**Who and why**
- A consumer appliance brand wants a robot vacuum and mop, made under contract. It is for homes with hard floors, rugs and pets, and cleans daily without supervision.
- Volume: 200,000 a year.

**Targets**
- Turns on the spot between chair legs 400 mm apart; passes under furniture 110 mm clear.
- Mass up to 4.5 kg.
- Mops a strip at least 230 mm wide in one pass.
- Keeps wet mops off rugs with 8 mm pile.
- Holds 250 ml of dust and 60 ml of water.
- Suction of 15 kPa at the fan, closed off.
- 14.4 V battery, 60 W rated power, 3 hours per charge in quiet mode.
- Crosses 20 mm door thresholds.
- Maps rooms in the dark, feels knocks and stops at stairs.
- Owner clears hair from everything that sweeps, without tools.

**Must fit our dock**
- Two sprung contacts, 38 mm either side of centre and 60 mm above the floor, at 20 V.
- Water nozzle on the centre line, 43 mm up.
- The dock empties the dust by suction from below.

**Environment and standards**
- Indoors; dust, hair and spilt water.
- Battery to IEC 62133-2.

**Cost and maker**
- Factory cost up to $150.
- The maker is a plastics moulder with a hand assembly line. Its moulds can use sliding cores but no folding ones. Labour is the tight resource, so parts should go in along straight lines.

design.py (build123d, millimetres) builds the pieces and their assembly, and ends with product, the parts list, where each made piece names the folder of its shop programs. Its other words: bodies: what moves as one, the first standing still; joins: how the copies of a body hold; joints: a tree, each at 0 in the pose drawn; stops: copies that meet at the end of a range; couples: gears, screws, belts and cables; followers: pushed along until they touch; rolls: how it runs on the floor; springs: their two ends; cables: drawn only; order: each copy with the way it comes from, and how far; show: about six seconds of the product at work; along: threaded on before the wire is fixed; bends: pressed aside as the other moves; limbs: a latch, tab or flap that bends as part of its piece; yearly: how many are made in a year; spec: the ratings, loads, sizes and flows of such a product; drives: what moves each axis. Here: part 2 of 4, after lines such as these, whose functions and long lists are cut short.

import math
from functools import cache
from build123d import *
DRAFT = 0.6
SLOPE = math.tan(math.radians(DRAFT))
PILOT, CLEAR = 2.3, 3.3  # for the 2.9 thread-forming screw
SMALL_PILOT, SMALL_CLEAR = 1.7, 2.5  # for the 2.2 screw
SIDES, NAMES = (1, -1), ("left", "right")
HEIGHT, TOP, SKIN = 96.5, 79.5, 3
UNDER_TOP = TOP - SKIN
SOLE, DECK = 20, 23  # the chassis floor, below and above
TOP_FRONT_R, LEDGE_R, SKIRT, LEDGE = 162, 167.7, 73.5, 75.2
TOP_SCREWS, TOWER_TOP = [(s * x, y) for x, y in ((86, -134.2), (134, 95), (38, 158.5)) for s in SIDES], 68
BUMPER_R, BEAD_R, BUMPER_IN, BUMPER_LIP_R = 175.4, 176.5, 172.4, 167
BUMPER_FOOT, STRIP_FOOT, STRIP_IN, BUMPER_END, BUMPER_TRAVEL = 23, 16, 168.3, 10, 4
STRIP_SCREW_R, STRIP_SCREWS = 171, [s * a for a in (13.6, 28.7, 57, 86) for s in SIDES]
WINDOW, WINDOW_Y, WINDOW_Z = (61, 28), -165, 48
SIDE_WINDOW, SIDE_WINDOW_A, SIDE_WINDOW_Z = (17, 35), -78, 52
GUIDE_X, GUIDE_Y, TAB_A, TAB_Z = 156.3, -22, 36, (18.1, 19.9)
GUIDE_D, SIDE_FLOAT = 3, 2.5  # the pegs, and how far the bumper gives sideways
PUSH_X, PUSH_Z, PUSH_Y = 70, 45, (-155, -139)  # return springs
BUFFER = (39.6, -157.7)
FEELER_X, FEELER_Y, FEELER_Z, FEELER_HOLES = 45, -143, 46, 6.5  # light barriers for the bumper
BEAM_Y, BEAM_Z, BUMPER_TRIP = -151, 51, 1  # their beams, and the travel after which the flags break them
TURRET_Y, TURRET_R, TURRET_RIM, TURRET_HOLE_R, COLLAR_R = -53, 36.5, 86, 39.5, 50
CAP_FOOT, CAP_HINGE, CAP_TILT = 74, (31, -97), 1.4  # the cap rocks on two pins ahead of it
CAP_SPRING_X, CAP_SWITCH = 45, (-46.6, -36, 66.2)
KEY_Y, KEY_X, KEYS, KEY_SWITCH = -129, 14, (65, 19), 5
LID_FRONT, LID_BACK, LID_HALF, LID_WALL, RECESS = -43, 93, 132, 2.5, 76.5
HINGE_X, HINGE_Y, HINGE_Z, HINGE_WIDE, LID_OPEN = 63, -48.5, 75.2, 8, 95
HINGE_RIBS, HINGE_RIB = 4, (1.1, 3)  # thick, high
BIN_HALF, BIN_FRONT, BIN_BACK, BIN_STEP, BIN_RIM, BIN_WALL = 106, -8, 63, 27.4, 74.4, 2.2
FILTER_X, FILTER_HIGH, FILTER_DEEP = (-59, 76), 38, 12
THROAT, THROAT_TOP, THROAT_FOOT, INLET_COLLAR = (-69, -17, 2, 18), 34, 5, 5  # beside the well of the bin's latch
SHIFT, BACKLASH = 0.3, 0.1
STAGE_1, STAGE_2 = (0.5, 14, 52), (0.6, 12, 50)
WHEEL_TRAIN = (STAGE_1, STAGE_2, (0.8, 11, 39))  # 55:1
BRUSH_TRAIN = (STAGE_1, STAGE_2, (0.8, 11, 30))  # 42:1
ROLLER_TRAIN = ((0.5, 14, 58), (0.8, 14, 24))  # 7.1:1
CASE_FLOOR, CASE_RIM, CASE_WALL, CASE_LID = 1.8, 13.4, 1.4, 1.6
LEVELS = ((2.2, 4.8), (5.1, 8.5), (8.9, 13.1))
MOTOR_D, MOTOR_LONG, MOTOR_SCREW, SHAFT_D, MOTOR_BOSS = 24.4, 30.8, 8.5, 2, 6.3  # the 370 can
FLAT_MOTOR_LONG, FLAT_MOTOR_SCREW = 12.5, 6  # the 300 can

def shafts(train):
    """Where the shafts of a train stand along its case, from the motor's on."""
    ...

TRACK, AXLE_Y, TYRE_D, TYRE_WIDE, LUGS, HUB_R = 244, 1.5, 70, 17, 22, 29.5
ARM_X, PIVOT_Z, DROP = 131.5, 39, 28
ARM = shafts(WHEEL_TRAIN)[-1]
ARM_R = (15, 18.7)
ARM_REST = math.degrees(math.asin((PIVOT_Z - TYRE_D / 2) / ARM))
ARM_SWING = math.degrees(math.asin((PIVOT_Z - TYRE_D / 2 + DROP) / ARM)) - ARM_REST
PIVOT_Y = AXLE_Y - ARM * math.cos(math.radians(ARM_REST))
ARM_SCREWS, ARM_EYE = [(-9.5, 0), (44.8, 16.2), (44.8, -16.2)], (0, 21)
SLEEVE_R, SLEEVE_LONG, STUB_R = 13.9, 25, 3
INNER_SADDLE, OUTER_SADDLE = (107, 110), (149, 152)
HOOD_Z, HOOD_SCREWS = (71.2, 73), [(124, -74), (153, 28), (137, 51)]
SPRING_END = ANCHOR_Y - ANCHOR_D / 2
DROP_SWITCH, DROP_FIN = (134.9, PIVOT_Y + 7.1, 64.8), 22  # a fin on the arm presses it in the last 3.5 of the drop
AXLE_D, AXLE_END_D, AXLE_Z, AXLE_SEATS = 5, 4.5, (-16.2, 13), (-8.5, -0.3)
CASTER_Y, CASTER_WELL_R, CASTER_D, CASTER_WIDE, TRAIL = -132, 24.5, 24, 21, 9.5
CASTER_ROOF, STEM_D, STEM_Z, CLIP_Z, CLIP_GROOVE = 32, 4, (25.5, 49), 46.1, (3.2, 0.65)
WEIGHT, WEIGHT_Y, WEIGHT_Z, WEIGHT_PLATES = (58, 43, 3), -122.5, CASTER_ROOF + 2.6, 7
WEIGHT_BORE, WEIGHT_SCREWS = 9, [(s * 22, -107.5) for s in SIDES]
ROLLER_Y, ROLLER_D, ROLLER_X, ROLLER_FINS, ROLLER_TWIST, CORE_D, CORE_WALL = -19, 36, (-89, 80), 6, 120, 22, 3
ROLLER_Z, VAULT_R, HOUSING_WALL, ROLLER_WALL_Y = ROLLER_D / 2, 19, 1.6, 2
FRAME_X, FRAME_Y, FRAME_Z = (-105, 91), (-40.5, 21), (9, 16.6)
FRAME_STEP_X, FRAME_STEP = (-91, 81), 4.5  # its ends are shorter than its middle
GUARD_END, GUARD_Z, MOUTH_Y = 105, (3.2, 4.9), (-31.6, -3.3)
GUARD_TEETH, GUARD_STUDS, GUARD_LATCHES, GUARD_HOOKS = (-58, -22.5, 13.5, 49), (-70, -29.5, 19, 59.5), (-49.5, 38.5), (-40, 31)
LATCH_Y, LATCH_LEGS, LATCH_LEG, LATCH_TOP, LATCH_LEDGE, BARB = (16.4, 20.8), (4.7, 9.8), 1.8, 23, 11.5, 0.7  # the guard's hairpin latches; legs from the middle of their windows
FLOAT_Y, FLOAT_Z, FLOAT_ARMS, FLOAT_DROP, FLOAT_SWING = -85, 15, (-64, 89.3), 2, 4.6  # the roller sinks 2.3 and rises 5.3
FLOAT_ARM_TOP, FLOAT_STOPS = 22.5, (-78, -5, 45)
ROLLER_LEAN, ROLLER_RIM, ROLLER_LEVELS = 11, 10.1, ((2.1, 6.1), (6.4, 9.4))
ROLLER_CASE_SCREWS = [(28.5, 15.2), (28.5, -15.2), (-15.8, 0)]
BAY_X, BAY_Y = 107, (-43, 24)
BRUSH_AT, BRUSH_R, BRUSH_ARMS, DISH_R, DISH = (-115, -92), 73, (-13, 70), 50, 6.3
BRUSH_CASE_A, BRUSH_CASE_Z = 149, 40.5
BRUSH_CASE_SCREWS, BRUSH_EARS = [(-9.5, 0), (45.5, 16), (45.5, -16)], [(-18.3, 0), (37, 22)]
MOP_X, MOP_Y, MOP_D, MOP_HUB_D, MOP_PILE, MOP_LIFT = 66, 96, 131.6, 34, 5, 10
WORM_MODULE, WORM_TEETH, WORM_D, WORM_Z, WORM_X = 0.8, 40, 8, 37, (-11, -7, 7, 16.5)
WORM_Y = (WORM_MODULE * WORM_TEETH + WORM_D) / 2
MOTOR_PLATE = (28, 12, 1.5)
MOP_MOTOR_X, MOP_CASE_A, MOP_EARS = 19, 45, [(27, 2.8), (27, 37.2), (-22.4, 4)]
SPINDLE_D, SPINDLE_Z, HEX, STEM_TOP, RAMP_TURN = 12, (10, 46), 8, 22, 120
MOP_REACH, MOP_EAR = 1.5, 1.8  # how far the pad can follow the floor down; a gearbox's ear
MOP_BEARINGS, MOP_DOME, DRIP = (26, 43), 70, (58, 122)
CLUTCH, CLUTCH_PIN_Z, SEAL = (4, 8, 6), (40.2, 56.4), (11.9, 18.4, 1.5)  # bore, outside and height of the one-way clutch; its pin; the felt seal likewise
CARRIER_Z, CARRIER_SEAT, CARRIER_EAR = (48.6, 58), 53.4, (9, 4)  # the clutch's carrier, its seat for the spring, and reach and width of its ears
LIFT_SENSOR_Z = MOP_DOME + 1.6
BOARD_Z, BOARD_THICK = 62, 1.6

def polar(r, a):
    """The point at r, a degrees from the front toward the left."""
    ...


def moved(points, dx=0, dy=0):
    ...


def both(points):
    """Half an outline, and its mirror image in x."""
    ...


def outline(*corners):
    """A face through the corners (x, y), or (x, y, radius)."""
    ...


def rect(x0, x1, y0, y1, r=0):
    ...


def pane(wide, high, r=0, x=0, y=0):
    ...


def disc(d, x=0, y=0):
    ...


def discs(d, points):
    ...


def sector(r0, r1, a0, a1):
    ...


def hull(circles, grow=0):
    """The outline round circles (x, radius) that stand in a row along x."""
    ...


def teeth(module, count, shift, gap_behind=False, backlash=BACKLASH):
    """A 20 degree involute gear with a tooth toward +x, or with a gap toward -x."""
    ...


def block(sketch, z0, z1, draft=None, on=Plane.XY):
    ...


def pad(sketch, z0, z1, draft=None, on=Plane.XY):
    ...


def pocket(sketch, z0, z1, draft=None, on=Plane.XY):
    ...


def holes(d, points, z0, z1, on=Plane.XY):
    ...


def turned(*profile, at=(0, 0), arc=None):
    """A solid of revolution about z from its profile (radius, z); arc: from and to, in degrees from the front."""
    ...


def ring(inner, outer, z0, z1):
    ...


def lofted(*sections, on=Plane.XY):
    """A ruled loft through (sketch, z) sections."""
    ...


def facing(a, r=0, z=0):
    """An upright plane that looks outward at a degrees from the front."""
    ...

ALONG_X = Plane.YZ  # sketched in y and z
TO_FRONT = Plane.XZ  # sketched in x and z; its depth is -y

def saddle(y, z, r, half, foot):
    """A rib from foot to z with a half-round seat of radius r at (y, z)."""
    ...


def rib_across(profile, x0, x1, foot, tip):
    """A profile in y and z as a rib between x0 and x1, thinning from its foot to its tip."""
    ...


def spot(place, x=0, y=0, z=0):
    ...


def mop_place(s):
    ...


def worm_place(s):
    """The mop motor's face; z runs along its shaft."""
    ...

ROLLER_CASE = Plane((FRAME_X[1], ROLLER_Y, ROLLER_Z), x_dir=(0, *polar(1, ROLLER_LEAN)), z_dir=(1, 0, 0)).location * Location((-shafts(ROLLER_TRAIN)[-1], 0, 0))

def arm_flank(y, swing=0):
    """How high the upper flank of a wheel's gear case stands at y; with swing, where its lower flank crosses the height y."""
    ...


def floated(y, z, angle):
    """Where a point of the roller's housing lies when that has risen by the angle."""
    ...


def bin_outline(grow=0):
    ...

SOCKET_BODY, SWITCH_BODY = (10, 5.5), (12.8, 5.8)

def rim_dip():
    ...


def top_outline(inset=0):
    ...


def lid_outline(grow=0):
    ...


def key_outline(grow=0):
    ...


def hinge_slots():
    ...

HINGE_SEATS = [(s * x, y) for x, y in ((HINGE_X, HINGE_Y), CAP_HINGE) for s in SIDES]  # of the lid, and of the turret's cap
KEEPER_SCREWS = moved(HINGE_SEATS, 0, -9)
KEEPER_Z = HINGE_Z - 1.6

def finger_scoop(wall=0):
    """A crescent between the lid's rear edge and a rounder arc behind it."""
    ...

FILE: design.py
def make_top_cover():
    with BuildPart() as cover:
        pad(top_outline(), SKIRT, TOP)
        chamfer(cover.faces().sort_by(Axis.Z)[-1].outer_wire().edges().filter_by(GeomType.CIRCLE).sort_by(SortBy.LENGTH)[-2:], 0.5)
        pad(sector(TOP_FRONT_R - 1, LEDGE_R, -92.5, 92.5), SKIRT, LEDGE)  # ledge under the bumper's lip
        pocket(top_outline(2), SKIRT, UNDER_TOP)
        pad(lid_outline(3), UNDER_TOP, RECESS - 2.5)
        add(finger_scoop(2.3))
        pocket(lid_outline(0.5), TOP, RECESS)
        add([finger_scoop(), rim_dip()], mode=Mode.SUBTRACT)
        pocket(bin_outline(0.6) + rect(FILTER_X[0] - 1, FILTER_X[1] + 1, 0, BIN_BACK + 3.3), RECESS - 3, RECESS)
        pocket([disc(2 * TURRET_HOLE_R, 0, TURRET_Y), key_outline(-0.03)], UNDER_TOP, TOP)
        pocket(hinge_slots(), RECESS - 3, TOP - 2.2, 0)
        pad(discs(4, [(s * 100, 72) for s in SIDES]), RECESS, TOP - LID_WALL)  # the lid rests on these
        # bosses, hinge seats and ribs
        pad(discs(6.4, TOP_SCREWS), UNDER_TOP, TOWER_TOP)
        holes(PILOT, TOP_SCREWS, TOWER_TOP, UNDER_TOP)
        for middle, y in HINGE_SEATS:
            for side in SIDES:
                x = middle + side * (HINGE_WIDE / 2 + 1.8)
                pad(rect(x - 1.4, x + 1.4, y - 3.8, y + 3.8), UNDER_TOP, KEEPER_Z)
                pocket(outline((y - 1.65, KEEPER_Z), (y + 1.65, KEEPER_Z), (y + 1.6, HINGE_Z + 1.6, 1.5), (y - 1.6, HINGE_Z + 1.6, 1.5)), x - 2.1, x + 2.1, 0, ALONG_X)
        pad(discs(5, KEEPER_SCREWS), UNDER_TOP, KEEPER_Z - 1.5)
        holes(SMALL_PILOT, KEEPER_SCREWS, KEEPER_Z - 1.5, UNDER_TOP + 1.2)
        pad([pane(1.6, 70, 0, x, -105) for x in (-46, 46)] + [pane(1.6, 56, 0, x, -110) for x in (-76, 76)] + [pane(152, 1.6, 0, 0, -112)], UNDER_TOP, SKIRT)
    return cover.part


LID_LAND, HINGE_SEAT = TOP - 0.5, 0.5
HINGE_KNEE = (10, TOP - LID_WALL - HINGE_Z - 1.2)  # where a hinge's neck meets its foot


def make_lid():
    with BuildPart() as lid:
        pad(lid_outline(), LID_LAND, TOP)
        add(lofted((lid_outline(-1.15), TOP - LID_WALL), (lid_outline(), LID_LAND)))  # the bevel clears the recess as it opens
        pocket(rect(-45, 45, LID_BACK - 5, LID_BACK + 1), TOP - LID_WALL, TOP - LID_WALL + 0.9)  # finger lip
        pocket([pane(HINGE_WIDE + 0.2, 10.2, 0, s * HINGE_X, HINGE_Y + 12) for s in SIDES], TOP - LID_WALL, TOP - LID_WALL + HINGE_SEAT)
    return lid.part


def make_lid_hinge():
    """A gooseneck about its own axis: x points to the rear, y up. The pair bears 10 N at the edge of the open lid."""
    under, (x, y), (thick, high) = TOP - LID_WALL - HINGE_Z, HINGE_KNEE, HINGE_RIB
    with BuildPart() as hinge:
        neck = outline((7, under + HINGE_SEAT), (17, under + HINGE_SEAT), (17, y), (x, y), (x, -10, 9.9), (-1.8, -10), (-1.8, 0), (1.1, 0), (1.1, -6.9), (7, -6.9, 5.8))
        for s in SIDES:
            pad(neck + disc(3.8), 0, s * HINGE_WIDE / 2)
            pad(disc(3), s * HINGE_WIDE / 2, s * (HINGE_WIDE / 2 + 3))
        span = HINGE_WIDE - 0.4 - thick
        for z in [span * (k / (HINGE_RIBS - 1) - 0.5) for k in range(HINGE_RIBS)]:
            pad(outline((x - 1, y), (x + high, y), (x - 1, y - high)), z - thick / 2, z + thick / 2)
    return hinge.part


def make_hinge_keeper():
    half = HINGE_WIDE / 2
    with BuildPart() as keeper:
        pad(rect(-half - 3.2, half + 3.2, -12.5, 3.8, 1) - rect(-half - 0.4, half + 0.4, -3, 5), -3, -1.5)
        pad([rect(s * (half + 1.8) - 1.4, s * (half + 1.8) + 1.4, -3.8, 2.8) for s in SIDES], -1.5, 0)
        holes(SMALL_CLEAR, [(0, -9)], -3, 0)
    return keeper.part


def make_keypad():
    keys = [(s * KEY_X, KEY_Y) for s in SIDES]
    with BuildPart() as keypad:
        pad(key_outline(), UNDER_TOP, TOP)
        pad(key_outline(2.5), UNDER_TOP - 1.2, UNDER_TOP)
        pocket(key_outline(-1.5), UNDER_TOP - 1.2, TOP - 1.4)
        pad(discs(4, keys), TOP - 1.4, BOARD_Z + BOARD_THICK + KEY_SWITCH + 0.2)  # stems
        half = KEYS[1] / 2
        legs = [pane(long, 3.2, 0, 0, y).rotate(Axis.Z, s * a) for s in SIDES for long, y, a in ((14, KEY_Y - half - 0.4, 8.5), (4.4, KEY_Y + half + 0.5, 9.5))]
        pad(legs, UNDER_TOP - 1.2, BOARD_Z + BOARD_THICK - 0.2)  # they stand on the board and press the flange to the cover
        pocket(discs(9, keys), TOP, TOP - 0.25)
    return keypad.part


def turret_slot():
    """The room under the cap, where the lidar looks out."""
    return turned((0, CAP_FOOT), (TURRET_R + 0.4, CAP_FOOT), (TURRET_R, TURRET_RIM), (0, TURRET_RIM))


def make_turret_cap():
    """It is the upper bumper: a push from the front or from above rocks it down onto a switch, and a spring lifts its flange back against the top cover."""
    r, foot, under = TURRET_R, CAP_FOOT, UNDER_TOP - 0.3
    x, y = CAP_HINGE[0], CAP_HINGE[1] - TURRET_Y
    with BuildPart() as cap:
        add(turned((0, HEIGHT), (r - 1.3, HEIGHT, 2.6), (r, TURRET_RIM), (r - 2.4, TURRET_RIM), (r - 3.4, HEIGHT - 2.6, 1), (0, HEIGHT - 2.6)))
        for a in (0, 120, 240):
            post = outline((-r + 2.1, foot), (-r - 1, foot), (-r - 1, TURRET_RIM), (-r + 2.3, TURRET_RIM))
            add((rib_across(post, -2.3, 2.3, TURRET_RIM, foot) & turret_slot()).moved(Location((0, 0, 0), (0, 0, a))))
        add(turned((r - 1, foot), (r + 4.3, foot), (r + 4.3, UNDER_TOP), (r + 2.5, UNDER_TOP), (r + 2.5, TOP - 1.2), (r - 1, TOP - 1.2)) - turret_slot())
        # tongues with the pins, and ears for spring and switch
        tongues = [rect(s * x - HINGE_WIDE / 2, s * x + HINGE_WIDE / 2, y - 2, -17) for s in SIDES]
        ears = [rect(r, CAP_SPRING_X + 4, -4, 4, 2), sector(r, 46.3, -117, -108)]
        pad([face - disc(2 * r + 4) for face in tongues + ears], foot, under)
        for middle, s in ((x, 1), (x, -1), (-x, 1), (-x, -1)):
            pad(disc(3, y, HINGE_Z), middle + s * HINGE_WIDE / 2, middle + s * (HINGE_WIDE / 2 + 3), 0, ALONG_X)
        pad(disc(4.4, CAP_SPRING_X), foot, foot - 2)
    return cap.part


# ======== Bumper


def half_ring(*profile):
    """The bumper's sweep: round the front, then straight on to its ends."""
    reach = 90 - DRAFT
    face = outline(*profile).moved(Plane.XZ.location).rotate(Axis.Z, -DRAFT)
    tail = Solid.extrude(face, Vector(*polar(1, reach + 90)) * (BUMPER_END + BUMPER_R * SLOPE))
    return turned(*profile, arc=(-reach, reach)) + tail + tail.mirror(Plane.YZ)


def scoop(grow=0):
    """The recess round the front window."""
    face = lambda low, top, z0, z1, r: outline(*both([(low + grow, z0 - grow, r), (top + grow, z1 + grow, r)]))
    y = -WINDOW_Y - grow
    half, z0, z1 = WINDOW[0] / 2 + 0.8, WINDOW_Z - WINDOW[1] / 2 - 0.8, WINDOW_Z + WINDOW[1] / 2 + 0.8
    return lofted((face(half, half, z0, z1, 4.5), y), (face(54, 48, 30.5, 65, 8), y + 2), (face(62, 54, 26.5, 69, 9), y + 12), on=TO_FRONT)


SIDE_PANE = facing(SIDE_WINDOW_A, BUMPER_R - 1.3, SIDE_WINDOW_Z)


def side_recess():
    """The side window's seat and opening; their flanks let a slide out straight to the right."""
    wide, high = SIDE_WINDOW
    seat = lofted((pane(wide + 0.1, high + 0.2, 3), 0), (pane(wide + 1.1, high + 0.4, 3), 2), on=SIDE_PANE)
    return seat + lofted((pane(wide - 5.2, high - 4.2, 1.5), -2.4), (pane(wide - 4, high - 4, 1.5), 0), on=SIDE_PANE)


def make_bumper():
    lean = SLOPE * (TOP - BUMPER_FOOT)
    inside = turned((0, BUMPER_FOOT + 1), (BUMPER_IN + 1, BUMPER_FOOT + 1), (BUMPER_IN + 0.6, UNDER_TOP - 3), (0, UNDER_TOP - 3))
    with BuildPart() as bumper:
        add(half_ring((BUMPER_IN, BUMPER_FOOT), (BEAD_R, BUMPER_FOOT), (BEAD_R - 0.1, BUMPER_FOOT + 1.2), (BUMPER_R, BUMPER_FOOT + 2.8), (BUMPER_R - lean, TOP, 4),
                      (BUMPER_LIP_R, TOP, 0.8), (BUMPER_LIP_R, UNDER_TOP + 0.2), (BUMPER_IN - lean, UNDER_TOP - 0.4, 1.8)))
        add(scoop(2) & inside)
        # seats of the return springs and flags for the light barriers
        for s in SIDES:
            add(block(disc(8, s * PUSH_X, PUSH_Z), 163, -PUSH_Y[0], 1, TO_FRONT) & inside)
            pad(disc(4.4, s * PUSH_X, PUSH_Z), -PUSH_Y[0], -PUSH_Y[0] - 3, 0, TO_FRONT)
        pad([pane(11, 2, 0, s * FEELER_X, BEAM_Z) for s in SIDES], 165.5, -BEAM_Y + BUMPER_TRIP, 1, TO_FRONT)
        pad([pane(5, 5, 0, s * BUFFER[0], DECK + 4.2) for s in SIDES], 166.5, -BUFFER[1] + BUMPER_TRAVEL, 1, TO_FRONT)  # they meet the chassis at the end of the travel
        add(scoop(), mode=Mode.SUBTRACT)
        pocket(pane(WINDOW[0] - 5, WINDOW[1] - 5, 2, 0, WINDOW_Z), -WINDOW_Y + 0.5, -WINDOW_Y - 2.5, 0, TO_FRONT)
        add(side_recess(), mode=Mode.SUBTRACT)
        bosses = [polar(STRIP_SCREW_R, a) for a in STRIP_SCREWS]
        ledges = [block(rect(*sorted((x - math.copysign(2.4, x), math.copysign(190, x))), BUMPER_FOOT - 2, BUMPER_FOOT + 6.6), -y - 2.4, 180, -DRAFT, TO_FRONT) for x, y in bosses]
        add([ledge & block(disc(2 * BUMPER_IN + 1.6), BUMPER_FOOT, TOP, 0) for ledge in ledges])  # for the strip's screws
        pocket(rect(-200, 200, BUMPER_END, 30), BUMPER_FOOT, TOP, -DRAFT)
        end = BUMPER_END - lean
        pocket(rect(end - 3, 30, TOP - 3, TOP + 1) - disc(6, end - 3, TOP - 3), -200, 200, 0, ALONG_X)  # rounds the upper corners of its ends
        holes(SMALL_PILOT, bosses, BUMPER_FOOT, BUMPER_FOOT + 5.2)
    return bumper.part


def make_bumper_strip():
    bosses = [polar(STRIP_SCREW_R, a) for a in STRIP_SCREWS]
    with BuildPart() as strip:
        add(half_ring((STRIP_IN, STRIP_FOOT), (BEAD_R - 0.3, STRIP_FOOT, 3.6), (BEAD_R, BUMPER_FOOT), (BEAD_R - 2.1, BUMPER_FOOT), (BEAD_R - 2.4, STRIP_FOOT + 2.4, 1.2), (STRIP_IN, STRIP_FOOT + 2.4)))
        pad(discs(7, bosses), TAB_Z[0], STRIP_FOOT + 0.5)
        pad(discs(7, bosses), TAB_Z[0], BUMPER_FOOT)
        pocket(rect(-200, 200, BUMPER_END, 30), BUMPER_FOOT, STRIP_FOOT, -DRAFT)
        for s in SIDES:  # tabs under the chassis; their pegs guide the bumper and hold it against its springs
            for a, inner in ((TAB_A, 159), (82, GUIDE_X - 0.5)):
                span = sorted((s * (a - 5.2), s * (a + 1.8)))
                pad(sector(STRIP_IN + 0.1, STRIP_IN + 2, *span), STRIP_FOOT + 2, TAB_Z[1])
                pad(sector(inner, STRIP_IN + 1, *span), *TAB_Z)
            pad(disc(GUIDE_D, s * GUIDE_X, GUIDE_Y), TAB_Z[1], DECK)
        pocket(discs(4.7, bosses), STRIP_FOOT - 0.5, STRIP_FOOT + 2, 1.5)
        pocket(discs(SMALL_CLEAR, bosses), STRIP_FOOT + 2, BUMPER_FOOT, -1)
    return strip.part


def make_window(wide, high, r):
    with BuildPart() as window:
        pad(pane(wide, high, r), 0, 1.2)
        chamfer(window.faces().sort_by(Axis.Z)[-1].edges(), 0.3)
    return window.part


def make_front_window():
    return make_window(*WINDOW, 4)


def make_side_window():
    return make_window(*SIDE_WINDOW, 3)


# ======== Gears and their cases


PINION_LONG, PIN_FOOT, ROLLER_PIN_FOOT = 4, 0.4, -0.8
SHAFT_FLAT = 0.5  # from the axis of a motor's shaft


def pinion_bore():
    """It slides on the motor's D-shaft, where retaining compound holds it."""
    return disc(SHAFT_D + 0.04) & rect(-2, SHAFT_FLAT + 0.02, -2, 2)


def make_motor_pinion():
    with BuildPart() as pinion:
        pad(teeth(STAGE_1[0], STAGE_1[1], SHIFT), 0, PINION_LONG, 0)
        pocket(pinion_bore(), 0, PINION_LONG, 0)
    return pinion.part


def compound(driven, driving, wheel, pinion, span):
    """The wheel of one stage and the pinion of the next on one hub; wheel, pinion and span are their heights in the case."""
    with BuildPart() as gear:
        pad(teeth(driven[0], driven[2], -SHIFT, gap_behind=True), *wheel, 0)
        pad(teeth(driving[0], driving[1], SHIFT), *pinion, 0)
        pad(disc(4.8), wheel[0], span[0])
        pad(disc(4.8), wheel[1], span[1])
        holes(2.1, [(0, 0)], *span)
    return gear.part


def make_first_gear():
    return compound(STAGE_1, STAGE_2, LEVELS[0], (LEVELS[0][1], LEVELS[1][1] + 0.2), (CASE_FLOOR + 0.15, CASE_RIM - 0.15))


def make_second_gear():
    return compound(STAGE_2, WHEEL_TRAIN[2], LEVELS[1], (LEVELS[1][1], LEVELS[2][1]), (CASE_FLOOR + 0.15, CASE_RIM - 0.15))


def make_roller_compound_gear():
    return compound(*ROLLER_TRAIN, ROLLER_LEVELS[1], (ROLLER_LEVELS[0][0], ROLLER_LEVELS[1][0]), (CASE_FLOOR + 0.15, ROLLER_RIM - 0.15))


def last_wheel(stage):
    """The toothed rim and web of an output gear."""
    module, _, count = stage
    pad(teeth(module, count, -SHIFT, gap_behind=True), *LEVELS[2], 0)
    pocket(disc(module * count - 7) - disc(9), LEVELS[2][1], LEVELS[2][1] - 1.8)


def make_axle_gear():
    with BuildPart() as gear:
        last_wheel(WHEEL_TRAIN[2])
        add(turned((0, AXLE_SEATS[1] + 5), (3.4, AXLE_SEATS[1] + 5), (4.1, AXLE_SEATS[1] + 6), (4.15, LEVELS[2][0]), (0, LEVELS[2][0])))
        holes(AXLE_END_D - 0.08, [(0, 0)], AXLE_SEATS[1] + 5.5, CASE_RIM)
        holes(AXLE_D + 0.2, [(0, 0)], AXLE_SEATS[1] + 5, AXLE_SEATS[1] + 5.5)
    return gear.part


BRUSH_SEAT, BRUSH_GROOVE, BRUSH_TIP = 15.4, 13.75, 9.6  # heights of the side brush's square drive and the groove round it


def make_brush_gear():
    seat, tip = BRUSH_CASE_Z - BRUSH_SEAT, BRUSH_CASE_Z - BRUSH_TIP
    with BuildPart() as gear:
        last_wheel(BRUSH_TRAIN[2])
        pad(disc(7.9), LEVELS[2][1], seat)
        pad(pane(5.2, 5.2, 0.6), seat, tip)
        pocket(disc(4), LEVELS[2][0], tip - 9.5)
        pocket(disc(2.3), tip, tip - 8)  # cored, so that it doesn't sink
        z = BRUSH_CASE_Z - BRUSH_GROOVE
        neck = lofted(*[(pane(wide, wide), z + dz) for wide, dz in ((5.4, -0.85), (4.4, -0.35), (4.4, 0.35), (5.4, 0.85))])
        add(block(pane(8, 8), z - 0.85, z + 0.85, 0) - neck, mode=Mode.SUBTRACT)  # the brush clicks into this groove, any way round
    return gear.part


def make_roller_gear():
    with BuildPart() as gear:
        pad(teeth(ROLLER_TRAIN[1][0], ROLLER_TRAIN[1][2], -SHIFT, gap_behind=True), *ROLLER_LEVELS[0], 0)
        pad(disc(11.9), ROLLER_LEVELS[0][0], -4.2)
        pocket(disc(8), ROLLER_LEVELS[0][1], 1.4)
        pocket(pane(14, 2.7).rotate(Axis.Z, -ROLLER_LEAN), -4.2, -0.3)  # takes the roller's blade
    return gear.part


def case_outline(circles, screws, grow=0):
    return hull(circles, grow) + discs(5.2 + 2 * grow, [p for p in screws if p[0] > 0 or p[0] < -circles[0][1] + 3])


def gear_case(circles, train, screws, rim, motor_screw, motor_clear, pin_foot=PIN_FOOT):
    """The tray of a gearbox: the motor's seat, pin holes and screw bosses. It widens toward its rim."""
    pad(case_outline(circles, screws), rim, 0)
    pocket(hull(circles, -CASE_WALL) - discs(4.6, screws), rim, CASE_FLOOR)
    holes(MOTOR_BOSS, [(0, 0)], 0, CASE_FLOOR)
    holes(motor_clear, [(0, s * motor_screw) for s in SIDES], 0, CASE_FLOOR)
    pins = [(x, 0) for x in shafts(train)[1:-1]]
    pad(discs(4.6, pins), 0, pin_foot - 1.1)
    holes(1.96, pins, pin_foot, CASE_FLOOR)  # blind here and in the lid, so that the pins are shut in


def gear_lid(circles, train, screws, rim):
    pins = [(x, 0) for x in shafts(train)[1:-1]]
    pad(case_outline(circles, screws), rim, rim + CASE_LID)
    pad(discs(4.6, pins), rim + CASE_LID, rim + CASE_LID + 0.8)
    holes(2.05, pins, rim, rim + 1.3)
    holes(SMALL_CLEAR, screws, rim, rim + CASE_LID)


ARM_CIRCLES = [(0, ARM_R[0]), (ARM, ARM_R[1])]
BRUSH_CIRCLES = [(0, 14.5), (shafts(BRUSH_TRAIN)[2], 17.4), (shafts(BRUSH_TRAIN)[3], 14.5)]
ROLLER_CIRCLES = [(0, 13.8), (shafts(ROLLER_TRAIN)[1], 16.8), (shafts(ROLLER_TRAIN)[2], 12)]


def wheel_case(s):
    eye = (ARM_EYE[0], s * ARM_EYE[1])
    with BuildPart() as case:
        gear_case(ARM_CIRCLES, WHEEL_TRAIN, ARM_SCREWS, CASE_RIM, MOTOR_SCREW, 3.3)
        holes(SMALL_PILOT, ARM_SCREWS, CASE_RIM - 6, CASE_RIM)
        step = INNER_SADDLE[1] + 0.2 - ARM_X
        add(turned((12.7, -SLEEVE_LONG), (SLEEVE_R - 0.04, -SLEEVE_LONG), (SLEEVE_R, step), (14.55, step), (14.8, 0), (12.42, 0)))  # sleeve round the motor, and inner pivot
        low, high = AXLE_SEATS
        add(turned((0, low), (7, low), (7.15, CASE_FLOOR), (7.1, high + 5), (0, high + 5), at=(ARM, 0)))
        add(turned((0, low), (5.505, low), (5.455, low + 5), (4.5, low + 5), (4.47, high), (5.455, high), (5.505, high + 5), (0, high + 5), at=(ARM, 0)), mode=Mode.SUBTRACT)
        pad(outline((-8, s * 12.3), (-3, s * 13.8), (3, s * 13.9), (3, eye[1] + s * 3.4, 2.8), (-3.4, eye[1] + s * 3.4, 2.8)), CASE_RIM, CASE_RIM - 3)  # the spring's eye
        holes(2.4, [eye], CASE_RIM - 3, CASE_RIM)
        pad(rect(ARM_R[0] - 1, DROP_FIN, -1.1, 1.1, 0.9).rotate(Axis.Z, s * (90 + ARM_REST + ARM_SWING)), CASE_RIM, 0)  # for the drop switch; upright when the wheel hangs
    return case.part


def make_left_wheel_case():
    return wheel_case(1)


def make_right_wheel_case():
    return wheel_case(-1)


def make_wheel_case_lid():
    top, shoulder = CASE_RIM + CASE_LID, OUTER_SADDLE[0] - 0.2 - ARM_X
    with BuildPart() as lid:
        gear_lid(ARM_CIRCLES, WHEEL_TRAIN, ARM_SCREWS, CASE_RIM)
        pad(disc(9), top, shoulder)
        pad(disc(2 * STUB_R), shoulder, shoulder + 3.4)  # outer pivot
        pocket(disc(3), CASE_RIM, shoulder + 1.8)
        pad(disc(26, ARM) - disc(23.6, ARM), top, top + 0.6)
    return lid.part

def make_brush_case():
    with BuildPart() as case:
        gear_case(BRUSH_CIRCLES, BRUSH_TRAIN, BRUSH_CASE_SCREWS, CASE_RIM, FLAT_MOTOR_SCREW, 2.3)
        holes(SMALL_PILOT, BRUSH_CASE_SCREWS, CASE_RIM - 6, CASE_RIM)
        (x0, y0), (x1, y1) = BRUSH_EARS
        pad([rect(x0 - 3.8, -13.2, y0 - 3.8, y0 + 3.8, 2), rect(x1 - 3.8, x1 + 3.8, 16, y1 + 3.8, 2)], 0, CASE_FLOOR)
        holes(CLEAR, BRUSH_EARS, 0, CASE_FLOOR)
    return case.part


def make_brush_case_lid():
    x = BRUSH_CIRCLES[2][0]
    with BuildPart() as lid:
        gear_lid(BRUSH_CIRCLES, BRUSH_TRAIN, BRUSH_CASE_SCREWS, CASE_RIM)
        pad(disc(11.6, x), CASE_RIM + CASE_LID, BRUSH_CASE_Z - BRUSH_SEAT - 0.15)  # plain bearing of the output gear
        pocket(disc(8.15, x), CASE_RIM, BRUSH_CASE_Z - BRUSH_SEAT)
    return lid.part


def make_roller_case():
    x = ROLLER_CIRCLES[2][0]
    with BuildPart() as case:
        gear_case(ROLLER_CIRCLES, ROLLER_TRAIN, ROLLER_CASE_SCREWS, ROLLER_RIM, MOTOR_SCREW, 3.3, ROLLER_PIN_FOOT)
        pocket(discs(SMALL_CLEAR, ROLLER_CASE_SCREWS[:2]), ROLLER_RIM, 0)
        holes(SMALL_PILOT, ROLLER_CASE_SCREWS[2:], ROLLER_RIM - 6, ROLLER_RIM)
        holes(12.1, [(x, 0)], 0, CASE_FLOOR)
    return case.part


def make_roller_case_lid():
    x = ROLLER_CIRCLES[2][0]
    with BuildPart() as lid:
        gear_lid(ROLLER_CIRCLES, ROLLER_TRAIN, ROLLER_CASE_SCREWS, ROLLER_RIM)
        pad(disc(7.9, x) & rect(x + 0.1, x + 5, -5, 5), ROLLER_RIM, 1.6)  # half a journal in the roller gear, on the side away from the compound gear
    return lid.part


# ======== Wheels


def axle_profile():
    (z0, z1), (low, high), r, e = AXLE_Z, AXLE_SEATS, AXLE_D / 2, AXLE_END_D / 2
    return [(0, z0), (e - 0.4, z0), (e, z0 + 0.4), (e, low - 0.5), (r, low - 0.2), (r, high + 5.2), (e, high + 5.5), (e, z1 - 0.4), (e - 0.4, z1), (0, z1)]


def make_axle():  # both ends are knurled
    with BuildPart() as axle:
        add(turned(*axle_profile()))
    return axle.part


TYRE_Z = (TRACK / 2 - TYRE_WIDE / 2 - ARM_X, TRACK / 2 + TYRE_WIDE / 2 - ARM_X)


def hub_outline(r=HUB_R):
    return disc(2 * r) + [pane(2.4, 2.4, 0, 0, r).rotate(Axis.Z, 60 * k) for k in range(6)]


def make_wheel_hub():
    (z0, z1), seat = TYRE_Z, AXLE_SEATS[0]
    with BuildPart() as hub:
        pad(hub_outline(), z1, z0)
        pocket(disc(2 * HUB_R - 5.6), z1, z0 + 2.8)
        add(turned((0, z0 + 2), (4.9, z0 + 2), (4.8, seat - 1.2), (3.4, seat - 0.6), (3.4, seat), (0, seat)))
        with PolarLocations(0, 6):
            pad(rect(4, HUB_R - 2.4, -0.95, 0.95), z0 + 2, seat - 1.5)
        holes(AXLE_END_D - 0.08, [(0, 0)], AXLE_Z[0] - 0.2, seat)
        add(turned((0, seat - 0.7), (AXLE_END_D / 2 - 0.1, seat - 0.7), (AXLE_D / 2 + 0.3, seat), (0, seat)), mode=Mode.SUBTRACT)  # lead-in
    return hub.part


def make_tyre():
    (z0, z1), r = TYRE_Z, TYRE_D / 2
    pitch = 360 / LUGS
    with BuildPart() as tyre:
        for edge, turn in ((z0, 0), (z1, pitch / 2)):  # two staggered rows of lugs
            points = [polar(at, turn + pitch * (k + f)) for k in range(LUGS) for at, f in ((r - 2.2, -0.31), (r, -0.24), (r, 0.24), (r - 2.2, 0.31))]
            pad(outline(*points), (z0 + z1) / 2, edge, 0)
        pocket(hub_outline(HUB_R - 0.6), z1, z0, 0.7)  # stretched 2% onto the hub
    return tyre.part


def wheel_hood(s):
    (z0, z1), (sx, sy, sz) = HOOD_Z, DROP_SWITCH
    flip = lambda *points: [(s * x, *rest) for x, *rest in points]
    stop_y = AXLE_Y - 1.5
    with BuildPart() as hood:
        pad(outline(*flip((106.4, -71, 2), (119, -71), (119, -78.5, 3), (131, -78.5, 3), (152.6, -60, 3), (152.6, 22), (157.5, 22, 2), (157.5, 33, 2), (142, 55.5, 3), (130, 55.5, 3), (126, 45), (109.6, 45, 2), (109.6, -36), (106.4, -36))), z0, z1)
        add(rib_across(saddle(PIVOT_Y, PIVOT_Z, SLEEVE_R + 0.1, 16.5, z0), s * INNER_SADDLE[0], s * INNER_SADDLE[1], z0, PIVOT_Z))
        add(rib_across(saddle(PIVOT_Y, PIVOT_Z, STUB_R + 0.1, 5.6, z0), s * OUTER_SADDLE[0], s * OUTER_SADDLE[1], z0, PIVOT_Z))
        stop = outline((stop_y - 7, z0), (stop_y + 7, z0), (stop_y + 4, arm_flank(stop_y + 4)), (stop_y - 4, arm_flank(stop_y - 4)))
        add(rib_across(stop, s * 134, s * 136.6, z0, PIVOT_Z))  # the arm's upper stop
        foot = sz - SWITCH_BODY[0] / 2
        pad(rect(s * sx - 4.2, s * sx + 4.2, sy - 4, sy + 3.6), z0, foot)
        pad(rect(s * sx - 4.2, s * sx + 4.2, sy - 6.4, sy - 3), z0, sz - 1.5)
        pocket(rect(s * sx - 2.97, s * sx + 2.97, sy - 5.07, sy + 1.6), foot, z0)  # the switch stands upright in it; the shoulders behind take the lever's push
        pocket(rect(s * sx - 1.9, s * sx + 1.9, sy - 8, sy), foot, z0)  # way for its lever
        pocket(rect(s * sx - 1.6, s * sx + 1.6, sy, sy + 8), foot, z1)  # way for its terminals and lead
        holes(CLEAR, flip(*HOOD_SCREWS), z0, z1)
    return hood.part


def make_left_wheel_hood():
    return wheel_hood(1)


def make_right_wheel_hood():
    return wheel_hood(-1)


def coil(outer, wire, long):
    with BuildPart() as spring:
        add(ring(outer - 2 * wire, outer, 0, long))
    return spring.part


WHEEL_SPRING = (8, 1.1, round(SPRING_END - PIVOT_Y - 4.9, 1))  # outside, wire, fitted length; it pulls with 22 N, 8 N at the tyre
BUMPER_SPRING = (6.5, 0.45, PUSH_Y[1] - PUSH_Y[0])
MOP_SPRING = (14, 0.75, round(MOP_DOME - CARRIER_SEAT, 1))  # 3.9 N with the pad's weight; 3 N reach the floor while the greased walls drive the pin


def make_wheel_spring():
    return coil(*WHEEL_SPRING)


def make_bumper_spring():
    return coil(*BUMPER_SPRING)


def make_mop_spring():
    return coil(*MOP_SPRING)


def caster_arch(grow=0):
    r, z = CASTER_D / 2 + 0.7 + grow, CASTER_D / 2
    side = outline((TRAIL - r - 0.15, 0), (TRAIL + r + 0.15, 0), (TRAIL + r, z + r, r - 0.1), (TRAIL - r, z + r, r - 0.1))
    return block(side, -20, 20, 0, ALONG_X) & block(pane(CASTER_WIDE + 1.2 + 2 * grow, 2 * r + 2, 5 + grow, 0, TRAIL), 0, 30)


def make_caster_fork():
    r = CASTER_WELL_R - 1
    bowl = lambda g: turned((0, 6 + g), (r - 0.3 - g, 6 + g, 11 - g), (r - g, 20 + g), (0, 20 + g))
    with BuildPart() as fork:
        add(bowl(0) - bowl(1.7))
        add(caster_arch(1.7) & (bowl(0.8) + block(disc(2 * r - 0.4), 20, 30)))
        add(turned((0, 13), (4.25, 13), (4, CASTER_ROOF), (0, CASTER_ROOF)))
        add(block(pane(CASTER_PIN[1] + 3.6, 7, 1.5, 0, TRAIL), 6, CASTER_D / 2 + 4) & bowl(0.8))
        add(caster_arch(), mode=Mode.SUBTRACT)
        holes(3.94, [(0, 0)], STEM_Z[0] - 0.2, CASTER_ROOF)
        z, neck, half = CASTER_D / 2, CASTER_NECK / 2, CASTER_PIN[1] / 2 + 0.2
        mouth = outline(*moved(both([(neck + 0.7, 5), (neck + 0.6, z - 2.6), (neck, z - 1.2), (neck, z)]), TRAIL))
        pocket(mouth + disc(CASTER_PIN[0] + 0.04, TRAIL, z), -half, half, 0, ALONG_X)  # the pin clicks into these slots, and is prised out with its wheel for cleaning
    return fork.part


def make_caster_wheel():
    r, half = CASTER_D / 2, CASTER_WIDE / 2
    with BuildPart() as wheel:
        with BuildSketch(Plane.XZ):
            with BuildLine():
                ThreePointArc((r - 2.4, -half), (r, 0), (r - 2.4, half))
                Polyline((r - 2.4, half), (r - 3.9, half), (r - 4, 1), (3.6, 1), (3.4, half), (1.7, half), (1.6, 0), (1.7, -half), (3.4, -half), (3.6, -1), (r - 4, -1), (r - 3.9, -half), (r - 2.4, -half))
            make_face()
        revolve(axis=Axis.Z)
    return wheel.part


CASTER_PIN, CASTER_NECK = (3, 28), 2.6


def make_caster_pin():
    with BuildPart() as pin:
        pad(disc(CASTER_PIN[0]), 0, CASTER_PIN[1], 0)
        chamfer(pin.edges().filter_by(GeomType.CIRCLE), 0.3)
    return pin.part


def make_caster_stem():  # knurled where it sits in the fork
    with BuildPart() as stem:
        pad(disc(STEM_D), *STEM_Z, 0)
        chamfer(stem.edges().filter_by(GeomType.CIRCLE), 0.3)
        add(ring(CLIP_GROOVE[0], STEM_D + 1, CLIP_Z, CLIP_Z + CLIP_GROOVE[1]), mode=Mode.SUBTRACT)
    return stem.part


def make_nose_weight():
    """Seven of these, 390 g, keep the centre of mass 12 ahead of the axle with a full tank and wet pads, so that the wheels' rated torque can't rear the robot when its pads are lifted."""
    with BuildPart() as plate:
        pad(pane(*WEIGHT[:2], 3), 0, WEIGHT[2])
        holes(WEIGHT_BORE, [(0, CASTER_Y - WEIGHT_Y)], 0, WEIGHT[2])
        holes(CLEAR, moved(WEIGHT_SCREWS, 0, -WEIGHT_Y), 0, WEIGHT[2])
    return plate.part


# ======== Roller

BUSH, BUSH_X = 14, (ROLLER_X[0] - 5.8, ROLLER_X[1] + 1.8)  # each is 4 long


def vault(grow=0):
    r = VAULT_R + grow
    side = outline((ROLLER_Y - r - 0.3, FRAME_Z[0]), (ROLLER_Y + r + 0.3, FRAME_Z[0]), (ROLLER_Y + r, ROLLER_Z + r, r - 0.1), (ROLLER_Y - r, ROLLER_Z + r, r - 0.1))
    return block(side, -120, 120, 0, ALONG_X) & block(rect(ROLLER_X[0] - 1.7 - grow, ROLLER_X[1] + 1.7 + grow, -60, 20), FRAME_Z[0], 45)


def frame_outline(x1, inset=0):
    (x0, _), (y0, y1), (right, left), i = FRAME_X, FRAME_Y, FRAME_STEP_X, inset
    step = y1 - FRAME_STEP - i
    return outline((x0 + i, y0 + 7 + i / 2), (x0 + 13 + i / 2, y0 + i), (x1 - i, y0 + i, 2), (x1 - i, step, 2), (left - i, step), (left - i, y1 - i, 1), (right + i, y1 - i, 1), (right + i, step), (x0 + i, step, 2))


def inward(x, u0, u1, y0, y1):
    """A rectangle at the guard's latch x; u counts toward the middle of the guard."""
    way = -math.copysign(1, x)
    return rect(*sorted((x + way * u0, x + way * u1)), y0, y1)


def across_latch(x, *points):
    """A profile (u, z) at that latch."""
    return outline(*[(x - math.copysign(1, x) * u, *rest) for u, *rest in points])


RAMP_TOP = THROAT_TOP - 6.5


def under_ramp():
    """The hollow under the throat's sloping rear wall, where one of the guard's latches works."""
    (x0, x1, _, y1), z0, w = THROAT, FRAME_Z[0], HOUSING_WALL
    wedge = outline((THROAT_FOOT + 1.9, z0), (y1 + 0.5, z0), (y1 + 0.3, RAMP_TOP))
    return rib_across(wedge, x0 + w, x1 - w, z0, RAMP_TOP)


def make_roller_housing():
    (z0, z1), w = FRAME_Z, HOUSING_WALL
    x0, x1, y0, y1 = THROAT
    seats = [spot(ROLLER_CASE, *p)[1:] for p in ROLLER_CASE_SCREWS[:2]]
    with BuildPart() as housing:
        pad(frame_outline(FRAME_X[1]), z0, z1)
        walls = [rect(ROLLER_X[0] - 3.4, ROLLER_X[1] + 3.4, -60, ROLLER_WALL_Y), rect(x0 - 0.4, x1 + 0.4, 0, 30), rect(FRAME_X[1] - 4.5, 120, -60, -0.9), *[pane(8.2, BUSH + 3.6, 0, x + 2, ROLLER_Y) for x in BUSH_X],
                 *[inward(x, 1, 14.2, LATCH_Y[0] - 3, 30) for x in GUARD_LATCHES]]
        pocket(frame_outline(FRAME_X[1], w) - walls, z0, z1 - w)
        add(vault(w))
        # throat, bush pockets, the gearbox's plate and the pivot arms
        lean = SLOPE * (THROAT_TOP - z0)
        funnel = lambda g, back, top: block(outline((-8, z0), (back + lean, z0), (back, top), (y0 - g, top), (y0 - 0.05 - g, THROAT_TOP - 4.5 + g), (-8, 27 + g * 1.6)), -120, 120, 0, ALONG_X)
        add(funnel(0, y1, THROAT_TOP) & block(rect(x0 - lean, x1 + lean, -9, 30), z0, THROAT_TOP))
        pad([pane(8, BUSH + 3.4, 0, x + 2, ROLLER_Y) for x in BUSH_X], z0, ROLLER_Z + BUSH / 2 + w)
        add(block(outline((ROLLER_Y - 19.5, z0), (ROLLER_Y + 18, z0), (ROLLER_Y + 17.6, 29, 3), (ROLLER_Y - 19.1, 27, 3)), FRAME_X[1] - 4.4, FRAME_X[1], 0, ALONG_X) & block(rect(FRAME_X[1] - 4.4, 120, -60, 20), z0, 40))
        root, rest = FRAME_Y[0] + 3.5, floated(BAY_Y[0] - 2, FLOAT_Z - 2, FLOAT_DROP)
        arm = outline((FLOAT_Y - 1, FLOAT_Z), (FLOAT_Y, FLOAT_Z + 1.9), (BAY_Y[0], FLOAT_ARM_TOP), (root, FLOAT_ARM_TOP), (root, rest[1]), rest, (FLOAT_Y + 6, FLOAT_Z - 1.5), (FLOAT_Y, FLOAT_Z - 1.9))
        for x in FLOAT_ARMS:
            add([rib_across(arm, x - 1.5, x + 1.5, FLOAT_Z, FLOAT_Z + s * 8) for s in SIDES])
            pad(disc(3.9, FLOAT_Y, FLOAT_Z), x - 4.3, x + 4.3, 0, ALONG_X)
        ramp = outline((THROAT_FOOT - 1, z0), (THROAT_FOOT, z0), (y1 - w - 0.07, RAMP_TOP), (y1 - w, THROAT_TOP), (THROAT_FOOT - 1, THROAT_TOP))
        add([vault(), funnel(-w, THROAT_FOOT - 0.8, THROAT_TOP + 1) & block(rect(x0 - lean + w, x1 + lean - w, -9, 30), z0, THROAT_TOP + 1),
             rib_across(ramp, x0 + w, x1 - w, THROAT_TOP, z0), under_ramp()], mode=Mode.SUBTRACT)
        pocket([pane(5.4, BUSH + 0.4, 0, x + 2 - math.copysign(0.5, x), ROLLER_Y) for x in BUSH_X], z0, ROLLER_Z + BUSH / 2)
        slot = lambda r: outline((ROLLER_Y - r - 0.2, z0), (ROLLER_Y + r + 0.2, z0), (ROLLER_Y + r, ROLLER_Z + r, r - 0.1), (ROLLER_Y - r, ROLLER_Z + r, r - 0.1))
        pocket(slot(3.5), BUSH_X[0] - 0.7, BUSH_X[1] + 2, 0, ALONG_X)
        pocket(slot(6.4), BUSH_X[1] + 2, FRAME_X[1] + 1, 0, ALONG_X)
        holes(SMALL_PILOT, seats, FRAME_X[1] - 5, FRAME_X[1], ALONG_X)
        # notches for the guard's latches, each with a ledge for the barb
        pocket([inward(x, LATCH_LEGS[0] - 1.5, 12.4, LATCH_Y[0] - 1.3, 30) for x in GUARD_LATCHES], z1, LATCH_LEDGE)
        pocket([inward(x, LATCH_LEGS[0] - 0.1, 12.3, LATCH_Y[0] - 1.2, 30) for x in GUARD_LATCHES], LATCH_LEDGE, z0)
    return housing.part


HOOK_WIDE, LATCH_WINDOW = 7, 9.7


def make_roller_guard():
    (z0, z1), rim = GUARD_Z, FRAME_Z[0]
    y0, y1 = FRAME_Y
    side = lambda g: block(outline((y0 - 2, rim + g * 0.6), (y0 + 7.5, z0 + g), (y1 - 6, z0 + g), (y1 + 2, z0 + 2.6 + g), (y1 + 2, 20), (y0 - 2, 20)), -120, 120, 0, ALONG_X)
    with BuildPart() as guard:
        add(block(frame_outline(GUARD_END), rim, z0) & side(0))
        add(block(frame_outline(GUARD_END, 1.6), rim, z0) & side(z1 - z0), mode=Mode.SUBTRACT)
        pocket(rect(*ROLLER_X, *MOUTH_Y, 1), z0 - 1, rim, 0)
        for x in GUARD_TEETH:
            pad(outline((-36.5, 5.8), (-33, z0 - 1.3), (-29.8, z0 - 1.5), (-29.8, z0 - 0.4), (MOUTH_Y[0] - 0.1, z0 + 0.9)), x - 4, x + 4, 0, ALONG_X)
        pad([pane(3, 8, 0, x + 2, ROLLER_Y) for x in BUSH_X], z1 - 0.1, ROLLER_Z - BUSH / 2)  # posts under the bushes
        top = FRAME_Z[1] + 0.05
        ahead = lambda *points: outline(*[(y0 - d, z) for d, z in points])
        for x in GUARD_HOOKS:  # they are laid over the housing's front edge, and the guard is swung shut about them
            arm = ahead((-0.4, rim - 2), (1.1, rim - 2), (1.25, rim), (1.15, top + 1.5), (0.22, top + 1.5), (0.12, rim), (-0.4, rim))
            add(rib_across(arm, x - HOOK_WIDE / 2 - 3, x + HOOK_WIDE / 2 + 3, rim - 2, top + 2))
            pocket(rect(x - HOOK_WIDE / 2, x + HOOK_WIDE / 2, y0 - 0.12, y0 + 1.3), rim, z0 - 1, -DRAFT)
            pad(ahead((0.6, rim), (0.12, rim), (0.03, top), (-0.6, top), (-0.6, top + 0.8), (0.3, top + 1.5)), x - HOOK_WIDE / 2, x + HOOK_WIDE / 2, 0, ALONG_X)
        behind = lambda *points: outline(*[(ROLLER_WALL_Y + d, z) for d, z in points])
        stop = behind((0.04, z1 - 0.1), (0.1, rim), (0.5, rim + 1.6), (1.9, rim + 1.6), (2.05, z1 - 0.1))
        for x, s in zip(ROLLER_X, (-1, 1)):  # two lugs come up behind the roller's wall, so that the guard can't slide off its hooks
            add(rib_across(stop, x - s * 0.8, x + s * 3.4, z1 - 0.1, rim + 1.6))
        (free, fixed), t, grip_top, barb = LATCH_LEGS, LATCH_LEG, rim - 0.3, LATCH_LEDGE + 0.05
        for x in GUARD_LATCHES:
            pocket(inward(x, -fixed, fixed, LATCH_WINDOW, y1 - 1.8) + inward(x, free - 2.2, fixed, LATCH_WINDOW, y1 + 1), rim, z0 - 1, -DRAFT)
            hairpin = across_latch(x, (free + 0.04, grip_top - 1), (free + t - 0.05, grip_top - 1), (free + t + 0.1, LATCH_TOP - t, 1.2), (fixed - 0.1, LATCH_TOP - t, 1.2), (fixed + 0.05, z1 + 0.5), (fixed + t + 0.1, z1 + 0.5),
                                   (fixed + t - 0.1, LATCH_TOP, 3), (free + 0.15, LATCH_TOP, 3), (free + 0.05, barb + 2.6), (free - 0.1 - BARB, barb + 0.4), (free - 0.1 - BARB, barb), (free, barb))
            add(block(hairpin, -30, 0, 0, TO_FRONT) & block(rect(-120, 120, *LATCH_Y), z1, LATCH_TOP))
            pad(inward(x, free + 0.03, free + t - 0.04, LATCH_WINDOW + 1.2, LATCH_Y[1] - 0.04), grip_top, z0)
        pocket([rect(x - 0.3, x + 0.3, MOUTH_Y[1] + 1.4, y1 - 6) for x in (FRAME_STEP_X[0] + 0.3, FRAME_STEP_X[1] - 0.3)], z0, z0 + 0.3)  # seams beside the middle field
        pocket([disc(1.6, x - math.copysign(14, x), 12) for x in GUARD_LATCHES], z0, z0 + 0.3)
        pocket([pane(8, 5, 1.8, x, 5.5) for x in GUARD_STUDS], z0 - 0.5, z1 + 0.5)
    return guard.part


def make_guard_blade():
    z0, z1 = GUARD_Z
    with BuildPart() as blade:
        pad(rect(ROLLER_X[0] + 1.2, ROLLER_X[1] - 1.2, MOUTH_Y[1] - 1.3, 9.5), z1, z1 + 1.1)
        pad(rect(ROLLER_X[0] + 1.2, ROLLER_X[1] - 1.2, MOUTH_Y[1] - 1.3, MOUTH_Y[1] - 0.1), z1, 0)  # it trails on the floor
        pad([pane(8.4, 5.4, 2, x, 5.5) for x in GUARD_STUDS], z1, z0 + 0.2)
        seal = rect(ROLLER_X[0] + 1.2, ROLLER_X[1] - 1.2, 0.2, 1.6) + rect(THROAT[0] - 0.2, THROAT[1] + 0.2, 0.2, THROAT_FOOT + 1.6)
        pad(seal - rect(THROAT[0] + 1.2, THROAT[1] - 1.2, -5, THROAT_FOOT + 0.2), z1 + 1.1, FRAME_Z[0])  # seals on the housing, round the throat
    return blade.part


def make_roller_sleeve():
    """The module lies on these fins with its weight, 2.5 N; they bend until the guard's teeth ride on the floor."""
    r, body = ROLLER_D / 2, CORE_D / 2 + 2.4
    points = [polar(at, 360 * k / ROLLER_FINS + a) for k in range(ROLLER_FINS) for at, a in ((body, -9), (r, 2), (r, 6), (body, 7), (body, 29))]
    with BuildPart() as sleeve:
        long = ROLLER_X[1] - ROLLER_X[0]
        add(Solid.extrude_linear_with_rotation(outline(*points), (0, 0, 0), (0, 0, long), ROLLER_TWIST).translate((0, 0, ROLLER_X[0])))
        holes(CORE_D - 0.5, [(0, 0)], ROLLER_X[0] - 1, ROLLER_X[1] + 1)  # stretched onto the core
    return sleeve.part


def make_roller_core():
    with BuildPart() as core:
        add(ring(CORE_D - 2 * CORE_WALL, CORE_D, *ROLLER_X))
    return core.part


def roller_end(blade):
    """A plug for the core, with its journal along +z."""
    bore = CORE_D / 2 - CORE_WALL - 0.03
    with BuildPart() as plug:
        add(turned((bore - 1.8, -9), (bore - 0.1, -9), (bore, 0), (CORE_D / 2 + 1.5, 0), (CORE_D / 2 + 1.5, 1.2), (3, 1.2), (2.94, 6.3), (0, 6.3), (0, 4.5), (1.2, 4.5), (1.3, -0.8), (bore - 1.9, -0.8)))
        if blade:
            pad(pane(2.4, 5.2), 6.3, 10.3)
    return plug.part


def make_roller_drive_end():
    return roller_end(True)


def make_roller_idle_end():
    return roller_end(False)


def make_roller_bush():
    with BuildPart() as bush:
        for z in (0, 4):
            pad(pane(BUSH, BUSH, 1.5), 2, z)
        holes(6.2, [(0, 0)], 0, 4)
    return bush.part


# ======== Side brush

TUFT_ROOT, TUFT_WAY = (9.1, -28.2), -24.4  # where an arm ends, and how its tuft points, in degrees from the front


def arm_cone(lift):
    return turned((0, 9.6 + lift), (12, 9.6 + lift), (33, 3.9 + lift), (45, 3.9 + lift), (45, 30 + lift), (0, 30 + lift))


def make_side_brush():
    """Two spring fingers click into the groove of its drive; 13 N pull it off."""
    z, foot, top = BRUSH_GROOVE, 8.5, BRUSH_SEAT - 0.3
    finger = outline((2.8, foot - 0.1), (2.75, z - 0.85), (2.3, z - 0.4), (2.3, z), (2.75, z + 0.9), (2.75, top), (3.95, top), (4.03, foot - 0.1))
    with BuildPart() as brush:
        add(turned((0, 6.3), (7, 6.6), (14.1, 9.6, 1.5), (14, BRUSH_SEAT), (12.4, BRUSH_SEAT), (12.2, 11.4), (6.8, foot), (4.7, foot), (4.5, BRUSH_SEAT), (0, BRUSH_SEAT)))
        for a in BRUSH_ARMS:
            plan = Face(Wire([Edge.make_three_point_arc((10.4, -5), (14.9, -16), (11.3, -29.2)), Edge.make_line((11.3, -29.2), (6.9, -27.2)),
                              Edge.make_three_point_arc((6.9, -27.2), (10.2, -16.5), (7, -9.4)), Edge.make_line((7, -9.4), (10.4, -5))]))
            add((block(plan, 0, 20, 0) & arm_cone(0) - arm_cone(2.9)).rotate(Axis.Z, a))
        pocket(pane(5.4, 5.4, 0.6).rotate(Axis.Z, BRUSH_CASE_A), BRUSH_SEAT, foot)
        pocket(pane(3.8, 10.4).rotate(Axis.Z, BRUSH_CASE_A), BRUSH_SEAT, foot)  # room for the fingers
        pocket(pane(2.6, 5.7).rotate(Axis.Z, BRUSH_CASE_A), foot, 6)  # way for the core that forms their beads from below
        add([rib_across(finger, -1.2, 1.2, foot - 0.1, top).rotate(Axis.Z, BRUSH_CASE_A + a) for a in (0, 180)])
    return brush.part


def make_bristle_tuft():
    long = BRUSH_R - 25
    with BuildPart() as tuft:
        add(lofted((pane(3.4, 2.4, 0.8, 0, 6.2), 0), (pane(3.6, 2, 0.8, 0, 4.2), 12), (pane(9.5, 1.4, 0.6, 0, 0.7), long), on=TO_FRONT))
        pocket([outline((x - 0.15, -long - 1), (x + 0.15, -long - 1), (x * 0.4, -14)) for x in (-2.8, 0, 2.8)], -1, 8, 0)
    return tuft.part


# ======== Mops


def mop_shell(s, grow):
    """The room in a mop's gearbox, grown by its wall."""
    g, (low, high) = grow, MOP_BEARINGS
    tip = WORM_MODULE * (WORM_TEETH / 2 + 1) + 0.7
    if g:
        drum = turned((0, DECK), (13.8, DECK), (13.9, low + 4), (tip + g - 0.1, low + 4), (tip + g, WORM_Z), (tip + g - 0.15, high + 8.6), (7.7 + g, high + 8.6), (7.5 + g, MOP_DOME + g), (0, MOP_DOME + g))
    else:
        drum = turned((0, DECK - 1), (6.3, DECK - 1), (6.3, DECK + 1.2), (SEAL[1] / 2, DECK + 1.2), (SEAL[1] / 2, low - 0.3), (10.2, low - 0.3), (10.3, low), (11.955, low), (12.01, low + 5.6), (tip - 0.06, low + 5.6), (tip, WORM_Z), (tip - 0.05, high - 1), (16.02, high), (15.955, high + 7), (13.2, high + 7), (13, high + 7.3), (7.7, high + 7.3), (7.5, MOP_DOME), (0, MOP_DOME))
    grooves = block(pane(CARRIER_EAR[1] + 0.6 + 2 * g, 2 * (CARRIER_EAR[0] + 0.5 + g)), high + 7, MOP_DOME + g)  # the carrier's ears slide in them
    x0, x1, x2 = MOP_MOTOR_X - WORM_X[0], MOP_MOTOR_X - WORM_X[1], MOTOR_D / 2
    if g:
        barrel = turned((0, -16.5), (x2 + g, -16), (x2 + g, g + 0.2), (5.5 + g, g + 0.5), (5.5 + g, x1 + 1.8), (3.5 + g, x1 + 2.1), (3.5 + g, x0 + g), (0, x0 + g + 0.6))
    else:
        barrel = turned((0, -18), (x2, -18), (x2, 0), (5.5, 0.2), (5.5, x1 + 0.3), (3.47, x1 + 0.5), (3.47, WORM_BEARING + 3), (2.7, WORM_BEARING + 3), (2.7, x0 + 0.4), (0, x0 + 0.5))
    return drum + grooves + barrel.moved(mop_place(s).inverse() * worm_place(s))


def mop_case(s, half):
    """The lower (-1) or upper (1) half of a mop's gearbox; the motor's plate stands in a slot of both."""
    ears, (wide, high, thick) = [(x, s * y) for x, y in MOP_EARS], MOTOR_PLATE
    with BuildPart() as case:
        add(mop_shell(s, 1.6) & block(pane(200, 200), WORM_Z, WORM_Z + half * 50, 0))
        pad([pane(8, 7.6, 3, *p) for p in ears], WORM_Z, WORM_Z + half * MOP_EAR)
        pad([pane(6, 3, 0, x, s * (y + (3 if y < WORM_Y else -3))) for x, y in MOP_EARS[:2]] + [pane(4, 6, 0, ears[2][0] + 3.5, ears[2][1])], WORM_Z, WORM_Z + half * MOP_EAR)
        pad(rect(MOP_MOTOR_X - 6, MOP_MOTOR_X + 1.8, s * WORM_Y - wide / 2 - 1.7, s * WORM_Y + wide / 2 + 1.7), WORM_Z, WORM_Z + half * (high / 2 + 1.7))
        add(mop_shell(s, 0), mode=Mode.SUBTRACT)
        pocket(pane(thick + 0.25, wide + 0.25, 0, MOP_MOTOR_X - thick / 2, s * WORM_Y), WORM_Z, WORM_Z + half * (high / 2 + 0.05))
        pocket(pane(3.4, 23.6, 0, MOP_MOTOR_X - thick - 1.2, s * WORM_Y), WORM_Z, WORM_Z + half * 3)  # room for the screws' heads
        holes(CLEAR, ears, WORM_Z - 2, WORM_Z + 2)
        if half > 0:
            holes(5.6, [(0, 0)], MOP_DOME - 1, LIFT_SENSOR_Z + 1)  # the lift sensor looks down on the carrier's white crown: 12 away with the pad down, 2 with it up
    return case.part


def make_motor_plate():
    wide, high, thick = MOTOR_PLATE
    with BuildPart() as plate:
        pad(pane(wide, high, 1), 0, thick)
        holes(MOTOR_BOSS, [(0, 0)], 0, thick)
        holes(3.2, [(s * MOTOR_SCREW, 0) for s in SIDES], 0, thick)
    return plate.part


def make_left_mop_case():
    return mop_case(1, -1)


def make_right_mop_case():
    return mop_case(-1, -1)


def make_left_mop_case_top():
    return mop_case(1, 1)


def make_right_mop_case_top():
    return mop_case(-1, 1)


RAMP_LEAD = MOP_LIFT * 360 / RAMP_TURN
WHEEL_FACE = (WORM_Z - 3, WORM_Z + 3)
